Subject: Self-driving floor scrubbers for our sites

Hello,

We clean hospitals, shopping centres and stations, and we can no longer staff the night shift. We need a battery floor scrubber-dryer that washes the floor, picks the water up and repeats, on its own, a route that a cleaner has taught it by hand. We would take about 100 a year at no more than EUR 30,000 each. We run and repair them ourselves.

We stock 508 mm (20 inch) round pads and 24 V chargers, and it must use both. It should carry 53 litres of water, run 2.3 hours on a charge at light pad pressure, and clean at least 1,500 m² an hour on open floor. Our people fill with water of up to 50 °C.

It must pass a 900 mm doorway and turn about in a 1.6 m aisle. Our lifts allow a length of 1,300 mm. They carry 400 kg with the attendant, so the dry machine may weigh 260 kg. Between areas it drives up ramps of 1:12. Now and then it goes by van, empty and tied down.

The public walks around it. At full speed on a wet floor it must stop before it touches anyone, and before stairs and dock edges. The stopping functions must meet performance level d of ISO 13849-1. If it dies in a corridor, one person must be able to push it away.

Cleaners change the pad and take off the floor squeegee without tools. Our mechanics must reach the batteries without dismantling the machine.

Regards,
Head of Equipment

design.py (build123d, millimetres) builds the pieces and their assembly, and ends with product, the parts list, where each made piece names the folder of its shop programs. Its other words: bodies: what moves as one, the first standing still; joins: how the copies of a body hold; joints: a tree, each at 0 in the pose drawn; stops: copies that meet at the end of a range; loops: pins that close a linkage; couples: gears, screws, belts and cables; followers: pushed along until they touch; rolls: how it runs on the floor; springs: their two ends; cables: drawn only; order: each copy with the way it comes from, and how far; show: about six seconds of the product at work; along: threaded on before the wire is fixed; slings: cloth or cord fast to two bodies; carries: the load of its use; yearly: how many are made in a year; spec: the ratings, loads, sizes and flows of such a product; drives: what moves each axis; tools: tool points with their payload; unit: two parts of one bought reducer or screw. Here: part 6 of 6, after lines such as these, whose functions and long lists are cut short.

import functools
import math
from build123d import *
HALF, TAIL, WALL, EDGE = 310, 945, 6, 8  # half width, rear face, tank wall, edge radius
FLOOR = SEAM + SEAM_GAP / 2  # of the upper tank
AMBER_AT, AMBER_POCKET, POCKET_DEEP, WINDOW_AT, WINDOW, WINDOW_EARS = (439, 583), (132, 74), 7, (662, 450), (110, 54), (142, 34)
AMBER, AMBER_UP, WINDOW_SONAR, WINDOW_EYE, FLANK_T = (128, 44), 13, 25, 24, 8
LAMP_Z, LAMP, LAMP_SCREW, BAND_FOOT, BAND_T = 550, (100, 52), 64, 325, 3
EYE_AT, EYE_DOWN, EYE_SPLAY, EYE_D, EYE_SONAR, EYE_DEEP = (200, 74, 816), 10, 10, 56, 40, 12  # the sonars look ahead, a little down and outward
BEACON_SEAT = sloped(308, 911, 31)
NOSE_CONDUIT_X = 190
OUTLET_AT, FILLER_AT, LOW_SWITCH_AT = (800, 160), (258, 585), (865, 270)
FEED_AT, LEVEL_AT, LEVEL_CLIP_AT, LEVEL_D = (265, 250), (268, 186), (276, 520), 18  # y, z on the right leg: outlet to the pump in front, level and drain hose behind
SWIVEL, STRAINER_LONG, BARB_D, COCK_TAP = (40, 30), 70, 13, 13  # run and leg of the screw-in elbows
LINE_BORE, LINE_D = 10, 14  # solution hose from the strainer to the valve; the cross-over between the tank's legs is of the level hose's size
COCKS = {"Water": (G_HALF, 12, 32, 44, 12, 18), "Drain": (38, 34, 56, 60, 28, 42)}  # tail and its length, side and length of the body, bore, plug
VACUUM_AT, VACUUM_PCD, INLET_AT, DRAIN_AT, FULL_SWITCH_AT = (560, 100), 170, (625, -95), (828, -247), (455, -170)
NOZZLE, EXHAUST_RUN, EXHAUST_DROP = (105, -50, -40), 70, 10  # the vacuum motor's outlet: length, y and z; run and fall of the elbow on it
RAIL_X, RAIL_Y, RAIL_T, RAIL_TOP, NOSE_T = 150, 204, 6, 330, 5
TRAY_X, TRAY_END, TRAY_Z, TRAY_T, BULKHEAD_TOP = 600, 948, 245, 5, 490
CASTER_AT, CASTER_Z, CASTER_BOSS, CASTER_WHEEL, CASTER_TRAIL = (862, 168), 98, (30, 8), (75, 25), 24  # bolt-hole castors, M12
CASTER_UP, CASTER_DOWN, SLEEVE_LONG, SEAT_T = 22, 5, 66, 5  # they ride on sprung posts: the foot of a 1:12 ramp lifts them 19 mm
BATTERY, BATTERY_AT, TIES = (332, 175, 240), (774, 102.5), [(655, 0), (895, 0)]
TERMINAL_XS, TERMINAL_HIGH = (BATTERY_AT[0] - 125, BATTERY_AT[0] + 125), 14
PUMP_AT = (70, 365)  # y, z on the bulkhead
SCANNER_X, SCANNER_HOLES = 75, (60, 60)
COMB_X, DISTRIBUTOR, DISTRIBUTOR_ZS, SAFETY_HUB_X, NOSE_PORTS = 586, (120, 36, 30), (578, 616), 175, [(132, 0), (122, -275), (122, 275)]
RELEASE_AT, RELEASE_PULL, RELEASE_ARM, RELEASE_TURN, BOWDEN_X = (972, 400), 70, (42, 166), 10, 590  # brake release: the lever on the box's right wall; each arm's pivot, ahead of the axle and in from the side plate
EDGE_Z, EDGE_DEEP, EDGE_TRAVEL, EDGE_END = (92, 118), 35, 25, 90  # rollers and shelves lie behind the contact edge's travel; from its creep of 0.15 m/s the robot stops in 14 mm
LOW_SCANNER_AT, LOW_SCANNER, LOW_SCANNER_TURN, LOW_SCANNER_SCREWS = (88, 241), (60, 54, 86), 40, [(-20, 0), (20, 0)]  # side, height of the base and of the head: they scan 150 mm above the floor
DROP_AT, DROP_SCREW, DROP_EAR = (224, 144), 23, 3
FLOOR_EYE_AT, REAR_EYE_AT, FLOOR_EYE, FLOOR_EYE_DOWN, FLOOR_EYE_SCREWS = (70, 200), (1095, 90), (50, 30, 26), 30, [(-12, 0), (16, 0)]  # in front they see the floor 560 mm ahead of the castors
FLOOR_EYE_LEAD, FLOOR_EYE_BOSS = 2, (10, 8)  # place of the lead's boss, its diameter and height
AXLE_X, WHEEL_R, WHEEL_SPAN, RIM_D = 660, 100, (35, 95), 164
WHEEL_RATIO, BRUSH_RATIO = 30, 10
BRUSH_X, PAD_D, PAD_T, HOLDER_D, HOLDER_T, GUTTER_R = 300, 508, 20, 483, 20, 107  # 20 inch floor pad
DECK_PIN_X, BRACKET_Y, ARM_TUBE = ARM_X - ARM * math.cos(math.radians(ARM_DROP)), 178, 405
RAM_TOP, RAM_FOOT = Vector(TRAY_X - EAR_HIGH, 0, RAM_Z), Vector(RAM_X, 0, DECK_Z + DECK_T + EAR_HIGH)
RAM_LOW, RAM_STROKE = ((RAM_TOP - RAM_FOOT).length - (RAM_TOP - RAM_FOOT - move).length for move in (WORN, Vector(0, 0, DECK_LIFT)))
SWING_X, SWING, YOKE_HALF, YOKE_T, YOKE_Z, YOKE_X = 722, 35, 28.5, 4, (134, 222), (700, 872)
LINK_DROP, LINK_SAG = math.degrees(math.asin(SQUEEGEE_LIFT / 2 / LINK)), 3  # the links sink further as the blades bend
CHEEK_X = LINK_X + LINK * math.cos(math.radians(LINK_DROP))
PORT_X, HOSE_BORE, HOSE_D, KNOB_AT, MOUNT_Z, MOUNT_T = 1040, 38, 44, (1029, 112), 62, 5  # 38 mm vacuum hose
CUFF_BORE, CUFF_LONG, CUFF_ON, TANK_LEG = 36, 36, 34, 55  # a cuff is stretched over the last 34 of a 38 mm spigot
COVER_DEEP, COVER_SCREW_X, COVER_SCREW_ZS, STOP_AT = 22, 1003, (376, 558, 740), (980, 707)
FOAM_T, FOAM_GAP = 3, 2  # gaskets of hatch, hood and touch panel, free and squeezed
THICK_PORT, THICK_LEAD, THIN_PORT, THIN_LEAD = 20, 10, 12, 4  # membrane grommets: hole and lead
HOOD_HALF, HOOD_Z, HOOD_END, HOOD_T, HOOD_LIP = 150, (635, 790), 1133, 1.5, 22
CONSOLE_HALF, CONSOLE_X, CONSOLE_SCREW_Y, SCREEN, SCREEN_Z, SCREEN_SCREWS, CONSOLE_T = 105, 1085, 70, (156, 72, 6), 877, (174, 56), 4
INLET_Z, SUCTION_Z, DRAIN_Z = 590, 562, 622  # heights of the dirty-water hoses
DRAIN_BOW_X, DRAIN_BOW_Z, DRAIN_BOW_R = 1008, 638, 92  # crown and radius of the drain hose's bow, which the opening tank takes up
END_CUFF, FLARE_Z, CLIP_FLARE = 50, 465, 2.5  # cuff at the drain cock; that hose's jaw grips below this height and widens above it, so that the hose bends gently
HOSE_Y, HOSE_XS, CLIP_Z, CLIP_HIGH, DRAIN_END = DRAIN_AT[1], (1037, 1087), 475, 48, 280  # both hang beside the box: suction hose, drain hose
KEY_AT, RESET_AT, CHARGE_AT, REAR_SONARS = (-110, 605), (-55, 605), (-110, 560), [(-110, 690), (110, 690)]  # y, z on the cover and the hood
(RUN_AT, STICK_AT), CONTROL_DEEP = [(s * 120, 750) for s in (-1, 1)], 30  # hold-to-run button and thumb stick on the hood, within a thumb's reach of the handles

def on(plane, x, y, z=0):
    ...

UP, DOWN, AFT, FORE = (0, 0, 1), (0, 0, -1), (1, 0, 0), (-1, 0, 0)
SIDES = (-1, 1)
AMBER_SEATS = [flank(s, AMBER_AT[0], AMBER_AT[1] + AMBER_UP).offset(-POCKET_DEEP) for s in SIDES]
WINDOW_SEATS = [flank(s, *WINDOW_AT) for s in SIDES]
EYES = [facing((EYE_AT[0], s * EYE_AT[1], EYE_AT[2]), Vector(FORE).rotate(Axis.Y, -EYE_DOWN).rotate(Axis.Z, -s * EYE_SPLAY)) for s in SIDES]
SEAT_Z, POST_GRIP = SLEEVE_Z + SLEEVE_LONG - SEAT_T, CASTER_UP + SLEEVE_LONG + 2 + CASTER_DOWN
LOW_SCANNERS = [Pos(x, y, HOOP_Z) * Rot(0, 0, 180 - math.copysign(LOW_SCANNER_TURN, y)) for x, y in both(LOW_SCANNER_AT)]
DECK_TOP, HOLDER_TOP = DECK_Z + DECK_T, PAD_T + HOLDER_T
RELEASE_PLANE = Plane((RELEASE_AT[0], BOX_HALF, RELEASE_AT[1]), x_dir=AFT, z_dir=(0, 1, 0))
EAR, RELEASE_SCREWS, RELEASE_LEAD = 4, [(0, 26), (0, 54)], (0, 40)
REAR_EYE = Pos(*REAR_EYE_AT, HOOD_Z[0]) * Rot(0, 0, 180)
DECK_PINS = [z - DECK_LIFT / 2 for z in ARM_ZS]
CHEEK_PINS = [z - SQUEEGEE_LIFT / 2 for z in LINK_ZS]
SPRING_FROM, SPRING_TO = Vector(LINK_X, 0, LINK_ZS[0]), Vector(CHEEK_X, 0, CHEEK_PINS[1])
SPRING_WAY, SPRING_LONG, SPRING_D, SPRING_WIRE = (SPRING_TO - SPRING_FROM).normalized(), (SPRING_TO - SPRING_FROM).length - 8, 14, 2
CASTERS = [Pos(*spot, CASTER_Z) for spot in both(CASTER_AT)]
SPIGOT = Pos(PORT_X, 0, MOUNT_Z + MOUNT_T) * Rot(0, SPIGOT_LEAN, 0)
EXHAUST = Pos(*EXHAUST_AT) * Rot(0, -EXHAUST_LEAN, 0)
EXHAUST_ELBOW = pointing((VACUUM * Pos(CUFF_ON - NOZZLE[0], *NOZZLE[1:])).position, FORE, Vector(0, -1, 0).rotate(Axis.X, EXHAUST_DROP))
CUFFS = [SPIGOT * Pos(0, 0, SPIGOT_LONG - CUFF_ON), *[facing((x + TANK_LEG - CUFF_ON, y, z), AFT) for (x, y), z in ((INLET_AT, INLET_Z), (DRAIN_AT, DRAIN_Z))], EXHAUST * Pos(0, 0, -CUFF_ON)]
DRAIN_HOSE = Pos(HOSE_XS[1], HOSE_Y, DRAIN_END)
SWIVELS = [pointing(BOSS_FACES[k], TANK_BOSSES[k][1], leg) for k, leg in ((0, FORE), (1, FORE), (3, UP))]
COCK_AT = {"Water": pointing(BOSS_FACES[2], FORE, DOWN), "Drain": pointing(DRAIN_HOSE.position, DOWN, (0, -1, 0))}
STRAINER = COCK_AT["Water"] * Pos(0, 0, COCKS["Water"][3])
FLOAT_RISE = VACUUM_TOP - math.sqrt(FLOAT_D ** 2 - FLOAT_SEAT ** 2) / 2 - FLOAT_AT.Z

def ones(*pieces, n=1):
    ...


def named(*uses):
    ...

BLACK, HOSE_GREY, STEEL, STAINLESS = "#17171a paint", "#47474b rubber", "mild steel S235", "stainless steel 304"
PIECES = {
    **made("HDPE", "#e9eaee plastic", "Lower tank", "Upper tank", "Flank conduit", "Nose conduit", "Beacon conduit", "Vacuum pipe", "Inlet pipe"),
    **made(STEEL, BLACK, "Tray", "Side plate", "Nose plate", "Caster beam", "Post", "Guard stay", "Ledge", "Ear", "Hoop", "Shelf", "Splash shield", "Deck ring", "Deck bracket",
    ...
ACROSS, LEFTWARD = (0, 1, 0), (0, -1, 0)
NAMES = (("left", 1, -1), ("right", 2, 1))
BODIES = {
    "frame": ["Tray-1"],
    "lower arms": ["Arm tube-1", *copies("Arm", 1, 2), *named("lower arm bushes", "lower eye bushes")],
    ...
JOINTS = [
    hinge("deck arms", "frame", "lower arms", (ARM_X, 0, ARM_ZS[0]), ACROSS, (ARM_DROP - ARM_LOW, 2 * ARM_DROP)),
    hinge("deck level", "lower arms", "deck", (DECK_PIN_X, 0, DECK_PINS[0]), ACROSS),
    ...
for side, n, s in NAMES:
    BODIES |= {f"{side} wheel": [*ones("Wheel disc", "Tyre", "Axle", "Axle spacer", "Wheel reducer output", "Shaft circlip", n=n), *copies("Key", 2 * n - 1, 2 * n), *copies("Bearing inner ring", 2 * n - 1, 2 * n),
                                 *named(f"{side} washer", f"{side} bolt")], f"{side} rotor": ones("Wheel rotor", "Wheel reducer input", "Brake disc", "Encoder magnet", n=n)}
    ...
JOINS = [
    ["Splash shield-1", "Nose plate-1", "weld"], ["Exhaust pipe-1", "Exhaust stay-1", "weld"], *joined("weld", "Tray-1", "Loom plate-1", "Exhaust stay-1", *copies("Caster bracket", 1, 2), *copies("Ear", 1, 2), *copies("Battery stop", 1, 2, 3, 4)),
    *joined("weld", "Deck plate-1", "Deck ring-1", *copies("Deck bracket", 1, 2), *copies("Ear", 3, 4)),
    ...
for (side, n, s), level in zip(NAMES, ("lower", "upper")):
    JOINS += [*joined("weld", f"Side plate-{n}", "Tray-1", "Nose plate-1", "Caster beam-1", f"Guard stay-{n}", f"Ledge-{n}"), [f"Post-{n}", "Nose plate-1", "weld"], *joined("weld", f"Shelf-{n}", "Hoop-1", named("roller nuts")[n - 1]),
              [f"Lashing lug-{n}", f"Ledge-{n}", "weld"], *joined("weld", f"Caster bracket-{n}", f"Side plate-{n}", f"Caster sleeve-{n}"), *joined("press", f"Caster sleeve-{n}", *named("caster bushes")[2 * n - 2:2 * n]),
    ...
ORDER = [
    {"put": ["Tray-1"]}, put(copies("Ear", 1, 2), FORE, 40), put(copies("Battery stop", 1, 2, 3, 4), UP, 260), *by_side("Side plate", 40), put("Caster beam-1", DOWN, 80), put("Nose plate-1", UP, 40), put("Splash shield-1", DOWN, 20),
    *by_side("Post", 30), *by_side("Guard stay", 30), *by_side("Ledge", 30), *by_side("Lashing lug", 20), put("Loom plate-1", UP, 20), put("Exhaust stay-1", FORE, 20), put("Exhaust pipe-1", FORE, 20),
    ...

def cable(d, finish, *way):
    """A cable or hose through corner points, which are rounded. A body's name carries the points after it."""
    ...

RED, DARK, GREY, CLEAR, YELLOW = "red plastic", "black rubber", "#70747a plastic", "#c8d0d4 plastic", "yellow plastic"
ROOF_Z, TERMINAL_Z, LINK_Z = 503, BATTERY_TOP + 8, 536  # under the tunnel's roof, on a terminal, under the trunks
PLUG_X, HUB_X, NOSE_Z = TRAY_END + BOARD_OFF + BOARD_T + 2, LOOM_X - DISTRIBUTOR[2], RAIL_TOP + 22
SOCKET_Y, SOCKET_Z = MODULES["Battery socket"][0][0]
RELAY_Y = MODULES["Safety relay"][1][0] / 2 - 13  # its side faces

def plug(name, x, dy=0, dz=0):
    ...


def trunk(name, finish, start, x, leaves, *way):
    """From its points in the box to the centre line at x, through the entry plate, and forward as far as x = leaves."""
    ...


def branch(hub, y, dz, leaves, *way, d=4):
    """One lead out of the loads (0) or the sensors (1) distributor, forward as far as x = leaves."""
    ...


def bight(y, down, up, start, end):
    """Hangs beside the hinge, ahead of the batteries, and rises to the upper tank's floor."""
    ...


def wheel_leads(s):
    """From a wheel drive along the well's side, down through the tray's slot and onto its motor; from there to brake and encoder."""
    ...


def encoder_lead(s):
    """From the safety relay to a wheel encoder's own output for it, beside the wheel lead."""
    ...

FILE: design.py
def corner_leads(s):
    """From the safety distributor to one front corner: low scanner, flank drop sensor, floor sensor."""
    x, y = NOSE_PORTS[2]
    return [cable(5, YELLOW, (166, 47 * s, NOSE_Z), (166, 200 * s, NOSE_Z), (x - 2, (y + 4) * s, NOSE_Z), (x - 2, (y + 4) * s, 110), (LOW_SCANNERS[s > 0] * Pos(0, -s * LOW_SCANNER[0] / 2, 30)).position),
            cable(4, YELLOW, (182, 47 * s, NOSE_Z), (182, 215 * s, NOSE_Z), (x + 6, (y + 7) * s, NOSE_Z), (x + 6, (y + 7) * s, 170), (DROP_AT[0], 290 * s, DROP_AT[1]), (DROP_AT[0], HALF * s, DROP_AT[1])),
            cable(3, YELLOW, (157, 35 * s, NOSE_Z + 5), (135, 35 * s, NOSE_Z + 5), *[(FLOOR_EYE_AT[0] + FLOOR_EYE_LEAD, FLOOR_EYE_AT[1] * s, z) for z in (NOSE_Z + 5, RAIL_TOP + FLOOR_EYE_BOSS[1])])]


POWER = [
    cable(9, RED, *[(TERMINAL_XS[1], s * BATTERY_AT[1], z) for s, z in ((-1, TERMINAL_Z), (-1, LINK_Z), (1, LINK_Z), (1, TERMINAL_Z))]),
    *[cable(9, colour, (TERMINAL_XS[0], y, TERMINAL_Z), (TERMINAL_XS[0], y, LINK_Z), *way, (850, SOCKET_Y + u, SOCKET_Z), (TRAY_END - 50, SOCKET_Y + u, SOCKET_Z))
      for colour, y, way, u in ((RED, -BATTERY_AT[1], [(790, -90, LINK_Z)], -11), (DARK, BATTERY_AT[1], [(720, -65, LINK_Z), (790, -65, LINK_Z)], 11))],
    cable(9, RED, (966, SOCKET_Y - 11, 580), (966, SOCKET_Y - 11, 508)), cable(9, DARK, (966, SOCKET_Y + 11, 580), (966, SOCKET_Y + 11, 525), (966, 102, 525), (966, 102, 467)),
    cable(9, RED, (968, -48, 490), (968, 0, 490), (968, 50, 450), (968, 81, 450)), cable(9, RED, (968, 81, 426), (968, -48, 426)), cable(9, DARK, (984, 122, 467), (984, 122, 555)),
    cable(7, RED, (967, -58, 417), (967, -58, 390), (967, 160, 390), (967, 160, 555)), cable(5, RED, (957, -48, 440), (957, 30, 440), (957, 30, 505), (957, 80, 505), (957, 80, 555)),
    cable(5, DARK, (966, -110, 417), (966, -110, 368)), cable(5, DARK, (958, -72, 417), (958, -72, 390), (958, 110, 390), (958, 110, 368)),
    cable(5, DARK, (998, CHARGE_AT[0] - 11, CHARGE_AT[1]), (998, -158, CHARGE_AT[1]), (972, -158, 497), (972, -132, 497)),
    cable(5, DARK, (977, -62, 508), (977, -62, 540), (995, -80, 575), (995, KEY_AT[0] + 8, KEY_AT[1] - 8)),
    cable(5, DARK, (995, KEY_AT[0], KEY_AT[1] + 11), (995, KEY_AT[0], 640), (968, -90, 678), (968, 130, 678), (968, 130, 745)),
    cable(4, RED, (990, KEY_AT[0] - 11, KEY_AT[1]), (990, -172, KEY_AT[1]), (990, -172, 520), (990, -150, 400), (988, -17, 400), (988, -17, 375)),
    cable(5, DARK, (980, 75, 785), (1000, 75, 785), plug("supply", 1000), plug("supply", PLUG_X)),
    cable(5, DARK, (980, 120, 765), (999, 120, 765), (999, 120, 713), (1040, 120, 713), (1040, 62, 713)),
    trunk("brush", DARK, [(987, 48, 583)], 987, 461, (461, 36, 340), "deck", (BRUSH_X + 51, 36, 340)),
    trunk("vacuum", DARK, [(982, 48, 561)], 982, 599, (599, -186, 561), *bight(-186, 548, 492, 561, 636), (508, -40, 636), (522, -4, 616), (535, 32, 616)),
    *wheel_leads(-1), *wheel_leads(1)]
CONTROL = [
    cable(4, GREY, plug("bus", PLUG_X, 0, 3), plug("bus", 999, 0, 3), (999, 113, 721), (1052, 113, 721), (1052, 62, 721)), cable(4, GREY, plug("bus", PLUG_X, 0, -3), plug("bus", 985, 0, -3), (985, 60, 690), (985, 60, 655)),
    cable(4, GREY, (978, 58, 555), (978, 58, 345), (978, 78, 345)), *[cable(4, GREY, (965, RELAY_Y * s, 305), (965, 78 * s, 305)) for s in SIDES],
    cable(THICK_LEAD, DARK, (1068, 0, 715), (CONSOLE_X, 0, 740), (CONSOLE_X, 0, 850), (HOOD_END + FOAM_GAP - 28, 0, SCREEN_Z)),
    cable(4, GREY, (HOOD_END - CONTROL_DEEP, *STICK_AT), (1050, *STICK_AT), (1050, 62, STICK_AT[1])),
    trunk("data", "blue plastic", [(1058, 62, 705), (1058, 115, 705), (1003, 115, 705)], 1003, 520, (450, -10, 490), (134, -7, 490), (134, -7, 305), (SCANNER_X + 40, -7, 305))]
SAFETY = [
    cable(4, YELLOW, (990, RELAY_Y, 360), (990, 90, 360), (990, 90, 413)), *[cable(4, YELLOW, (965, RELAY_Y * s, 330), (965, 78 * s, 330)) for s in SIDES],
    *[cable(4, YELLOW, (STOP_AT[0], 190 * s, STOP_AT[1] - 11), (STOP_AT[0], 190 * s, 680), (1003, 190 * s, 650), (1003, 190 * s, 266), (STOP_AT[0], 12 * s, 266), (STOP_AT[0], 12 * s, 285)) for s in SIDES],
    cable(4, YELLOW, (992, RESET_AT[0], RESET_AT[1] - 11), (992, RESET_AT[0], 570), (992, -9, 520), (992, -9, 375)),
    cable(5, YELLOW, plug("stop", PLUG_X), plug("stop", 1005), (1005, -166, 720), (1005, -166, 352), (1005, -85, 352), (987, -60, 352), (987, -RELAY_Y, 352)),
    cable(3, YELLOW, (1007, CHARGE_AT[0], CHARGE_AT[1] - 11), (1007, CHARGE_AT[0], 534), (1007, -26, 534), (1007, -26, 365), (995, -26, 365)), encoder_lead(-1), encoder_lead(1),
    cable(3, YELLOW, on(RELEASE_PLANE, *RELEASE_LEAD), on(RELEASE_PLANE, *RELEASE_LEAD, -18), (992, 185, 338), (989, RELAY_Y, 338)),
    cable(3, YELLOW, *[(REAR_EYE * Pos(FLOOR_EYE_LEAD, 0, z)).position for z in (FLOOR_EYE_BOSS[1], 30)], (1065, 123, 706), (1007, 123, 706), (1007, 150, 670), (1007, 150, 322), (1007, 12, 322), (995, 12, 322)),
    cable(4, YELLOW, (HOOD_END - CONTROL_DEEP, *RUN_AT), (1075, *RUN_AT), (1075, 50, RUN_AT[1]), (1075, 118, 721), (1006, 118, 721), (1006, 157, 721), (1006, 157, 315), (1006, 85, 315), (987, 60, 315), (987, RELAY_Y, 315)),
    trunk("safety", YELLOW, [(984, 0, 375)], 984, 530, (470, -25, ROOF_Z), (SAFETY_HUB_X, -25, ROOF_Z), (SAFETY_HUB_X, -25, RAIL_TOP + NOSE_T + DISTRIBUTOR[2])),
    cable(5, YELLOW, (157, 7, NOSE_Z), (134, 7, NOSE_Z), (134, 7, 305), (SCANNER_X + 40, 7, 305)),
    cable(4, YELLOW, (157, 0, NOSE_Z), (139, 0, NOSE_Z), (139, 0, 212), (20, 0, 212), (20, 0, sum(EDGE_Z) / 2), (0, 0, sum(EDGE_Z) / 2)), *corner_leads(-1), *corner_leads(1)]
LOADS = [
    trunk("loads", GREY, [plug("loads", PLUG_X), plug("loads", 1002)], 1002, HUB_X + 6, (HUB_X + 6, -48, DISTRIBUTOR_ZS[0] + 10)),
    branch(0, -110, -10, 522, (522, -110, 470), (590, -110, 400), (590, -110, 200), (676, -20, 188), "yoke", (742, -20, 188)),
    branch(0, -90, -10, 524, (524, -90, 480), "deck actuator", (551, -58, 425), d=5),
    branch(0, -70, -10, 526, (520, -70, 482), (515, PUMP_AT[0] - 10, 482), (515, PUMP_AT[0] - 10, 395), (547, PUMP_AT[0] - 10, 395)),
    branch(0, -80, -10, 480, (480, -80, 478), (400, 90, 478), (268, 135, 420), "deck", (268, GUTTER_R, 260), (268, GUTTER_R, 128)),
    branch(0, -58, -10, 490, (430, -58, ROOF_Z), (120, -58, 488), (18, 0, 488), (18, 0, LAMP_Z - LAMP[1] / 2)),
    branch(0, -135, 12, AMBER_AT[0], (AMBER_AT[0], -200, AMBER_SEATS[0].origin.Z), AMBER_SEATS[0].origin),
    branch(0, -58, 8, 476, (476, -35, 548), (476, 100, 548), (AMBER_AT[0], 150, AMBER_SEATS[1].origin.Z), AMBER_SEATS[1].origin),
    branch(0, -125, -10, 512, *bight(-196, 512, 478, 568, 640), (478, -50, 640), on(BEACON_SEAT, 0, 0, -340), BEACON_SEAT.origin)]
SENSORS = [
    trunk("sensors", GREY, [plug("sensors", PLUG_X), plug("sensors", 989)], 989, HUB_X + 6, (HUB_X + 6, -48, DISTRIBUTOR_ZS[1])),
    branch(1, -106, -10, 490, (490, -106, 494), (490, 180, 494), (530, 213, 520), (LOW_SWITCH_AT[0], 213, 520), (LOW_SWITCH_AT[0], 213, LOW_SWITCH_AT[1] + 13)),
    *[branch(1, y, -10, leaves, *way, (WINDOW_AT[0], s * 208, 508), (WINDOW_AT[0], s * 208, WINDOW_AT[1]), seat.origin + seat.z_dir * 3)
      for s, seat, (y, leaves, *way) in zip(SIDES, WINDOW_SEATS, ((-135, 528, (528, -208, 606)), (-98, 499, (499, -98, 494), (499, 176, 494), (535, 208, 508))))],
    *[cable(2.5, GREY, *[on(seat, s * (WINDOW_EYE - WINDOW_SONAR / 2), 0, 3) for s in SIDES]) for seat in WINDOW_SEATS],
    *[branch(1, -72 + 3 * s, -10, 470, (410, -42 + 3 * s, 520), (230, 3 * s, 516), (NOSE_CONDUIT_X, 3 * s, 516), (NOSE_CONDUIT_X, 3 * s, 808), (220, 55 * s, 809), (eye * Pos(0, 0, -EYE_DEEP)).position, d=3) for s, eye in zip(SIDES, EYES)],
    branch(1, -127, 8, 520, *bight(-204, 520, 465, 624, 644), (FULL_SWITCH_AT[0] + 4, FULL_SWITCH_AT[1] - 12, 644)),
    *[cable(3, GREY, (HOOD_END - 25, y, z), (1090, y, z), (1075, 107, 713 - 4 * s), (1008, 107, 713 - 4 * s), plug("sensors", 1008, 14, -2.5 * s), plug("sensors", PLUG_X, 14, -2.5 * s)) for s, (y, z) in zip(SIDES, REAR_SONARS)]]
BARBS = [(at * Pos(0, -SWIVEL[1], SWIVEL[0])).position for at in SWIVELS]
CUFF_ENDS = [(at * Pos(0, 0, CUFF_LONG)).position for at in CUFFS]
CLIP_TOP, ARM_EYES = CLIP_Z + CLIP_HIGH / 2, [(BOWDEN_X, s * (RAIL_Y + RAIL_T - RELEASE_ARM[1]), WHEEL_R) for s in SIDES]
BOWDEN_WAY = [(RELEASE_AT[0], 226, 200), (940, 218, 200), (BOWDEN_X, 218, 200), (BOWDEN_X, 218, WHEEL_R)]
HOSES = [
    cable(LEVEL_D, CLEAR, BARBS[0], *[(625, barb.Y, barb.Z) for barb in BARBS[:2]], BARBS[1]),
    cable(LINE_D, CLEAR, *[(STRAINER * Pos(0, 0, STRAINER_LONG + out)).position for out in (0, 16)], (318, FEED_AT[0], 285), (318, 160, 285), (380, 140, 455), (570, PUMP_AT[0], 478), (570, PUMP_AT[0], PUMP_AT[1] + 55)),
    cable(LINE_D, CLEAR, (546, PUMP_AT[0], 335), (450, PUMP_AT[0] + 20, 335), (BRUSH_X, GUTTER_R, 300), "deck", (BRUSH_X, GUTTER_R, DECK_TOP + 54)),
    # The level hose ends above the full tank; out of its clip and lowered, it drains both legs.
    cable(LEVEL_D, CLEAR, BARBS[2], (BARBS[2].X, LEVEL_CLIP_AT[0], 460), (BARBS[2].X, LEVEL_CLIP_AT[0], 545), (1015, 295, 590), (1015, 295, 660)),
    # The Bowden cable's sheath bears on the right brake's arm, and its wire goes on to the left one.
    cable(5, DARK, on(RELEASE_PLANE, 0, 80, 11), *BOWDEN_WAY, "right brake arm", Vector(ARM_EYES[1]) + (0, 2, 0)),
    cable(1.5, "stainless steel", "release lever", on(RELEASE_PLANE, 0, 15, 11), "frame", *BOWDEN_WAY, "right brake arm", ARM_EYES[1], "left brake arm", ARM_EYES[0]),
    # Both large hoses are wire-reinforced stretch hose. They leave beside the hinge, clear of the batteries and the box, and have no joint between the tank and their far end.
    # The suction hose hangs in a bight at the sill for the squeegee's swing, and slides up through its clip as the tank opens.
    {"d": HOSE_D, "finish": HOSE_GREY, "through": [["upper body", CUFF_ENDS[1], AFT], ["frame", [900, HOSE_Y, SUCTION_Z], AFT], ["frame", [HOSE_XS[0] - SUCTION_Z + CLIP_TOP, HOSE_Y, SUCTION_Z], AFT],
                                                   ["frame", [HOSE_XS[0], HOSE_Y, CLIP_TOP], DOWN], ["frame", [HOSE_XS[0], HOSE_Y, CLIP_TOP - CLIP_HIGH], DOWN], ["frame", [1030, -270, 250], [0, 0.26, -0.97]],
                                                   ["frame", [1070, -200, 180], [0.67, 0.74, -0.07]], ["squeegee", [1115, -80, 215], [0, 1, -0.1]], ["squeegee", CUFF_ENDS[0], -Plane(SPIGOT).z_dir]]},
    {"d": HOSE_D, "finish": DARK, "through": [["upper body", CUFF_ENDS[2], AFT], ["frame", [DRAIN_BOW_X, HOSE_Y, DRAIN_BOW_Z], AFT],
                                              ["frame", [DRAIN_BOW_X + DRAIN_BOW_R, HOSE_Y, DRAIN_BOW_Z - DRAIN_BOW_R], DOWN], ["frame", [HOSE_XS[1], HOSE_Y, FLARE_Z], DOWN]]},
    # The exhaust's stretch hose runs toward the hinge and down to its pipe. Its slack for the open tank lies in a bight in the tunnel, beside the raised brush motor
    {"d": HOSE_D, "finish": DARK, "through": [["upper body", (EXHAUST_ELBOW * Pos(0, -TANK_LEG, EXHAUST_RUN)).position, -Plane(EXHAUST_ELBOW).y_dir], ["frame", [415, -105, 550], [-0.1, -0.5, -0.86]],
                                              ["frame", [330, -185, 505], [-0.95, -0.26, 0.17]], ["frame", [235, -165, 460], [-0.25, 0.6, -0.76]], ["frame", [270, -105, 410], [0.87, 0.48, -0.1]],
                                              ["frame", [375, -105, 450], [0.8, -0.56, 0.23]], ["frame", CUFF_ENDS[3], -Plane(EXHAUST).z_dir]]}]

product = {
    "name": "Autonomous floor scrubber", "yearly": 100,
    "pieces": PIECES, "bodies": BODIES, "joins": JOINS, "joints": JOINTS, "order": ORDER,
    # Rails. 24 V: two batteries in series, 120 Ah, by 16 mm2 leads through the battery plug, which is the isolator, and the 100 A main fuse; 44 A at light pad pressure, 66 A at heavy, 140 A for a start.
    #   Switched 24 V, 100 A: behind the contactor, to the drive fuses, each with its own lead: 50 A brush (6 mm2), 25 A vacuum (2.5 mm2), 20 A each wheel drive (2.5 mm2).
    #   Keyed 24 V: through the 10 A fuse and the key switch (1.5 mm2), to the converter, the IO board and the safety relay, which feeds the scanners, the drop sensors and the contactor's coil.
    #   Run 24 V, 4 A: the IO board's supply, through its stop plug and the safety relay's contact, to both actuators, the pump and the valve.
    #   The charging socket lies on the battery side, behind the 30 A fuse. On charge the keyed rail rises to 29.4 V, which all on it bear.
    #   12 V, 5 A: from the converter, to the computer and on to the touch panel. 5 V, 0.5 A: on the IO board; the wheel drives feed their encoders.
    # Wheel drives, 30 A peak each: motor, brake (0.4 A) and encoder by the orange hybrid lead, which goes on from the motor as two grey ones.
    # Cleaning drive: brush motor 39 A at full load, 60 A peak, by 2 x 6 mm2; vacuum motor 16 A by 2 x 2.5 mm2. It ramps the brush down in 5 s, so that the pad holder stays clipped on.
    # IO board, loads trunk and distributor: both actuators on H-bridges (2.5 and 0.75 A); pump, valve, head lamp, amber lamps and beacon on low-side switches, behind resettable fuses.
    # IO board, sensors trunk and distributor: six sonars and both float switches; the two rear sonars have their own leads. A CAN bus joins computer, IO board, the three drives and the safety relay.
    # Safety relay, yellow leads: a programmable controller, which reads speed and direction from both wheel encoders by leads of its own. No input bridges another.
    #   Emergency stop: either stop button, the contact edge, a drop sensor, the brake release's switch, the charging socket's interlock contact, or overspeed. It drops the contactor, the run rail
    #     and the drives' torque, and the brakes close. It ends only when all of these are clear and the reset button is pressed and let go within 0.2 to 2 s: a stuck or shorted button does nothing.
    #     A robot that stands against its edge or over a drop is pulled clear by its handles, with the brake release.
    #   Protective stop: something in a scanner's field. The drives' torque goes off and the brakes close, but the contactor stays in; 2 s after the field is clear the robot goes on by itself.
    #   Driven by hand, as when a route is taught: the thumb stick gives the computer speed and turn by its grey lead. The relay allows torque only while the run button is held; let go, the brakes close.
    #   The relay picks the three scanners' fields by the measured speed, through the safety trunk, and tells the computer by CAN. They are as wide as the squeegee, and 600 mm long up to 1.05 m/s,
    #     250 mm up to 0.5 m/s and 50 mm up to 0.15 m/s; on a wet floor the robot stops in 465, 140 and 26 mm, with the scanner's 80 ms. It slows down for what lies in the next longer field.
    #     The shortest field ends ahead in an arc of 750 mm about the axle's centre, so that the robot can turn about in a 1.6 m aisle.
    #   It closes in on a wall, reverses and turns on the spot at a creep of 0.15 m/s: more than that in reverse or in a turn on the spot is overspeed.
    # The scanner's ranges reach the computer by the blue lead. No fan cools the electrics: the shut steel box gives off their 55 W at 10 K.
    # Apart from the thick battery and contactor leads, each lead holds its return core too, and is drawn as one cable
    # Leads to the cover have a plug and 300 mm of slack, and are drawn short; every barb has an ear clamp, which is left out
    "cables": POWER + CONTROL + SAFETY + LOADS + SENSORS + HOSES,
    "loops": [{"between": ["upper arms", "deck"], "at": [DECK_PIN_X, 0, DECK_PINS[1]], "axis": ACROSS}, {"between": ["deck rod", "deck"], "at": RAM_FOOT, "axis": ACROSS},
              {"between": ["upper link", "squeegee"], "at": [CHEEK_X, 0, CHEEK_PINS[1]], "axis": ACROSS}],
    "couples": [*[{"follows": f"{side} rotor", "drive": f"{side} wheel", "ratio": WHEEL_RATIO, "between": ones("Wheel reducer input", "Wheel reducer output", n=n), "unit": True} for side, n, s in NAMES],
                {"follows": "brush rotor", "drive": "brush", "ratio": BRUSH_RATIO, "between": ones("Brush reducer input", "Brush shaft"), "unit": True},
                # One Bowden cable draws the two brakes' arms together, so that a dead robot can be pushed
                *[{"follows": f"{side} brake arm", "drive": "brake release", "ratio": RELEASE_TURN / RELEASE_PULL, "cable": True} for side, n, s in NAMES]],
    "followers": [{"joint": "push rod", "between": ["Squeegee actuator rod-1", "Horn-1"], "toward": 1}],
    "slings": [["Stay cord-1", "frame", "upper body"]],
    "stops": [{"joint": "squeegee swing", "at": s * SWING, "between": [f"Yoke side-{n}", f"Buffer-{n}"]} for side, n, s in NAMES] + [{"joint": "tank", "at": 0, "between": ["Upper tank-1", "Tank rest-1"]}]
             + [{"joint": f"{side} caster spring", "at": at, "between": [meets, named("caster bushes")[2 * n - 2 + k]]} for side, n, s in NAMES
                for k, (at, meets) in enumerate(((CASTER_UP, f"Caster plate-{n}"), (-CASTER_DOWN, named("post clips")[n - 1])))],
    "springs": [{"copy": "Spring-1", "from": ["yoke", SPRING_FROM + SPRING_WAY * 4], "to": ["squeegee", SPRING_TO - SPRING_WAY * 4]},
                *[{"copy": f"Caster spring-{n}", "from": [f"{side} post", CASTERS[n - 1].position], "to": ["frame", [CASTER_AT[0], s * CASTER_AT[1], SEAT_Z]]} for side, n, s in NAMES]],
    "drives": [*[{"joint": f"{side} wheel", "by": ones("Wheel stator", "Wheel rotor", n=n), "rated": 16, "peak": 40, "speed": 600, "brake": True} for side, n, s in NAMES],
               {"joint": "brush", "by": ones("Brush stator", "Brush rotor"), "rated": 26, "peak": 40, "speed": 1380},
               {"joint": "deck lift", "by": ones("Deck actuator", "Deck actuator rod"), "rated": 1000, "peak": 1200, "speed": 15, "brake": True},
               {"joint": "squeegee lift", "by": ones("Squeegee actuator", "Squeegee actuator rod"), "rated": 25, "peak": 30, "speed": 10, "brake": True},
               {"joint": "vacuum", "by": ones("Vacuum motor", "Vacuum fan"), "rated": 0.18, "peak": 0.3, "speed": 90000}],
    "tools": [{"on": "Pad-1", "at": [BRUSH_X, 0, 0], "payload_kg": 0}],  # the pad lifts nothing: the deck's weight and the sprung rod press it down with 20 to 43 kg
    "rolls": {"along": FORE, "wheels": [[f"{side} {joint}", f"{piece}-{n}"] for side, n, s in NAMES for joint, piece in (("wheel", "Tyre"), ("caster wheel", "Caster wheel"), ("front caster wheel", "Front caster wheel"))]},
    "carries": [{"on": ["Lower tank-1"], "newtons": 520}, {"on": ["Upper tank-1"], "newtons": 520}],  # 53 L of water, which passes from one tank to the other
    "show": [{"move": {"deck lift": RAM_STROKE, "squeegee lift": 2 * LINK_DROP}, "seconds": 1}, {"move": {"roll": -300}, "seconds": 1}, {"light": True, "seconds": 0.3},
             {"move": {"deck lift": 0, "squeegee lift": 0}, "seconds": 1},
             {"move": {"roll": 400, "brush": 1440, "vacuum": 3600, "squeegee swing": 25}, "seconds": 1.5, "steady": True},
             {"move": {"roll": 1100, "brush": 2880, "vacuum": 7200, "squeegee swing": -25}, "seconds": 1.5, "steady": True},
             {"move": {"squeegee swing": 0, "tank": 60}, "seconds": 1.2}, {"move": {"tank": 0}, "seconds": 1}],
    "spec": {"grams": 220000, "size": [1175, 810, 1055], "volts": 24, "run_hours": 2.3,
             "flows": [{"of": "air", "bar": 0.09, "in": [INLET_AT[0] + 50, INLET_AT[1], INLET_Z], "out": [*VACUUM_AT, FLOOR + 5], "open": {"float": 0}, "shut": {"float": FLOAT_RISE}},
                       {"of": "water", "bar": 0.05, "in": [TAIL + 34, FILLER_AT[0], FILLER_AT[1] + 40], "out": (STRAINER * Pos(0, 0, STRAINER_LONG - 5)).position, "open": {"water cock": 0}, "shut": {"water cock": 90}},
                       {"of": "water", "bar": 0.06, "in": (DRAIN_HOSE * Pos(0, 0, 100)).position, "out": (COCK_AT["Drain"] * Pos(0, 0, COCKS["Drain"][3] - 3)).position, "open": {"drain cock": 90}, "shut": {"drain cock": 0}}]}}
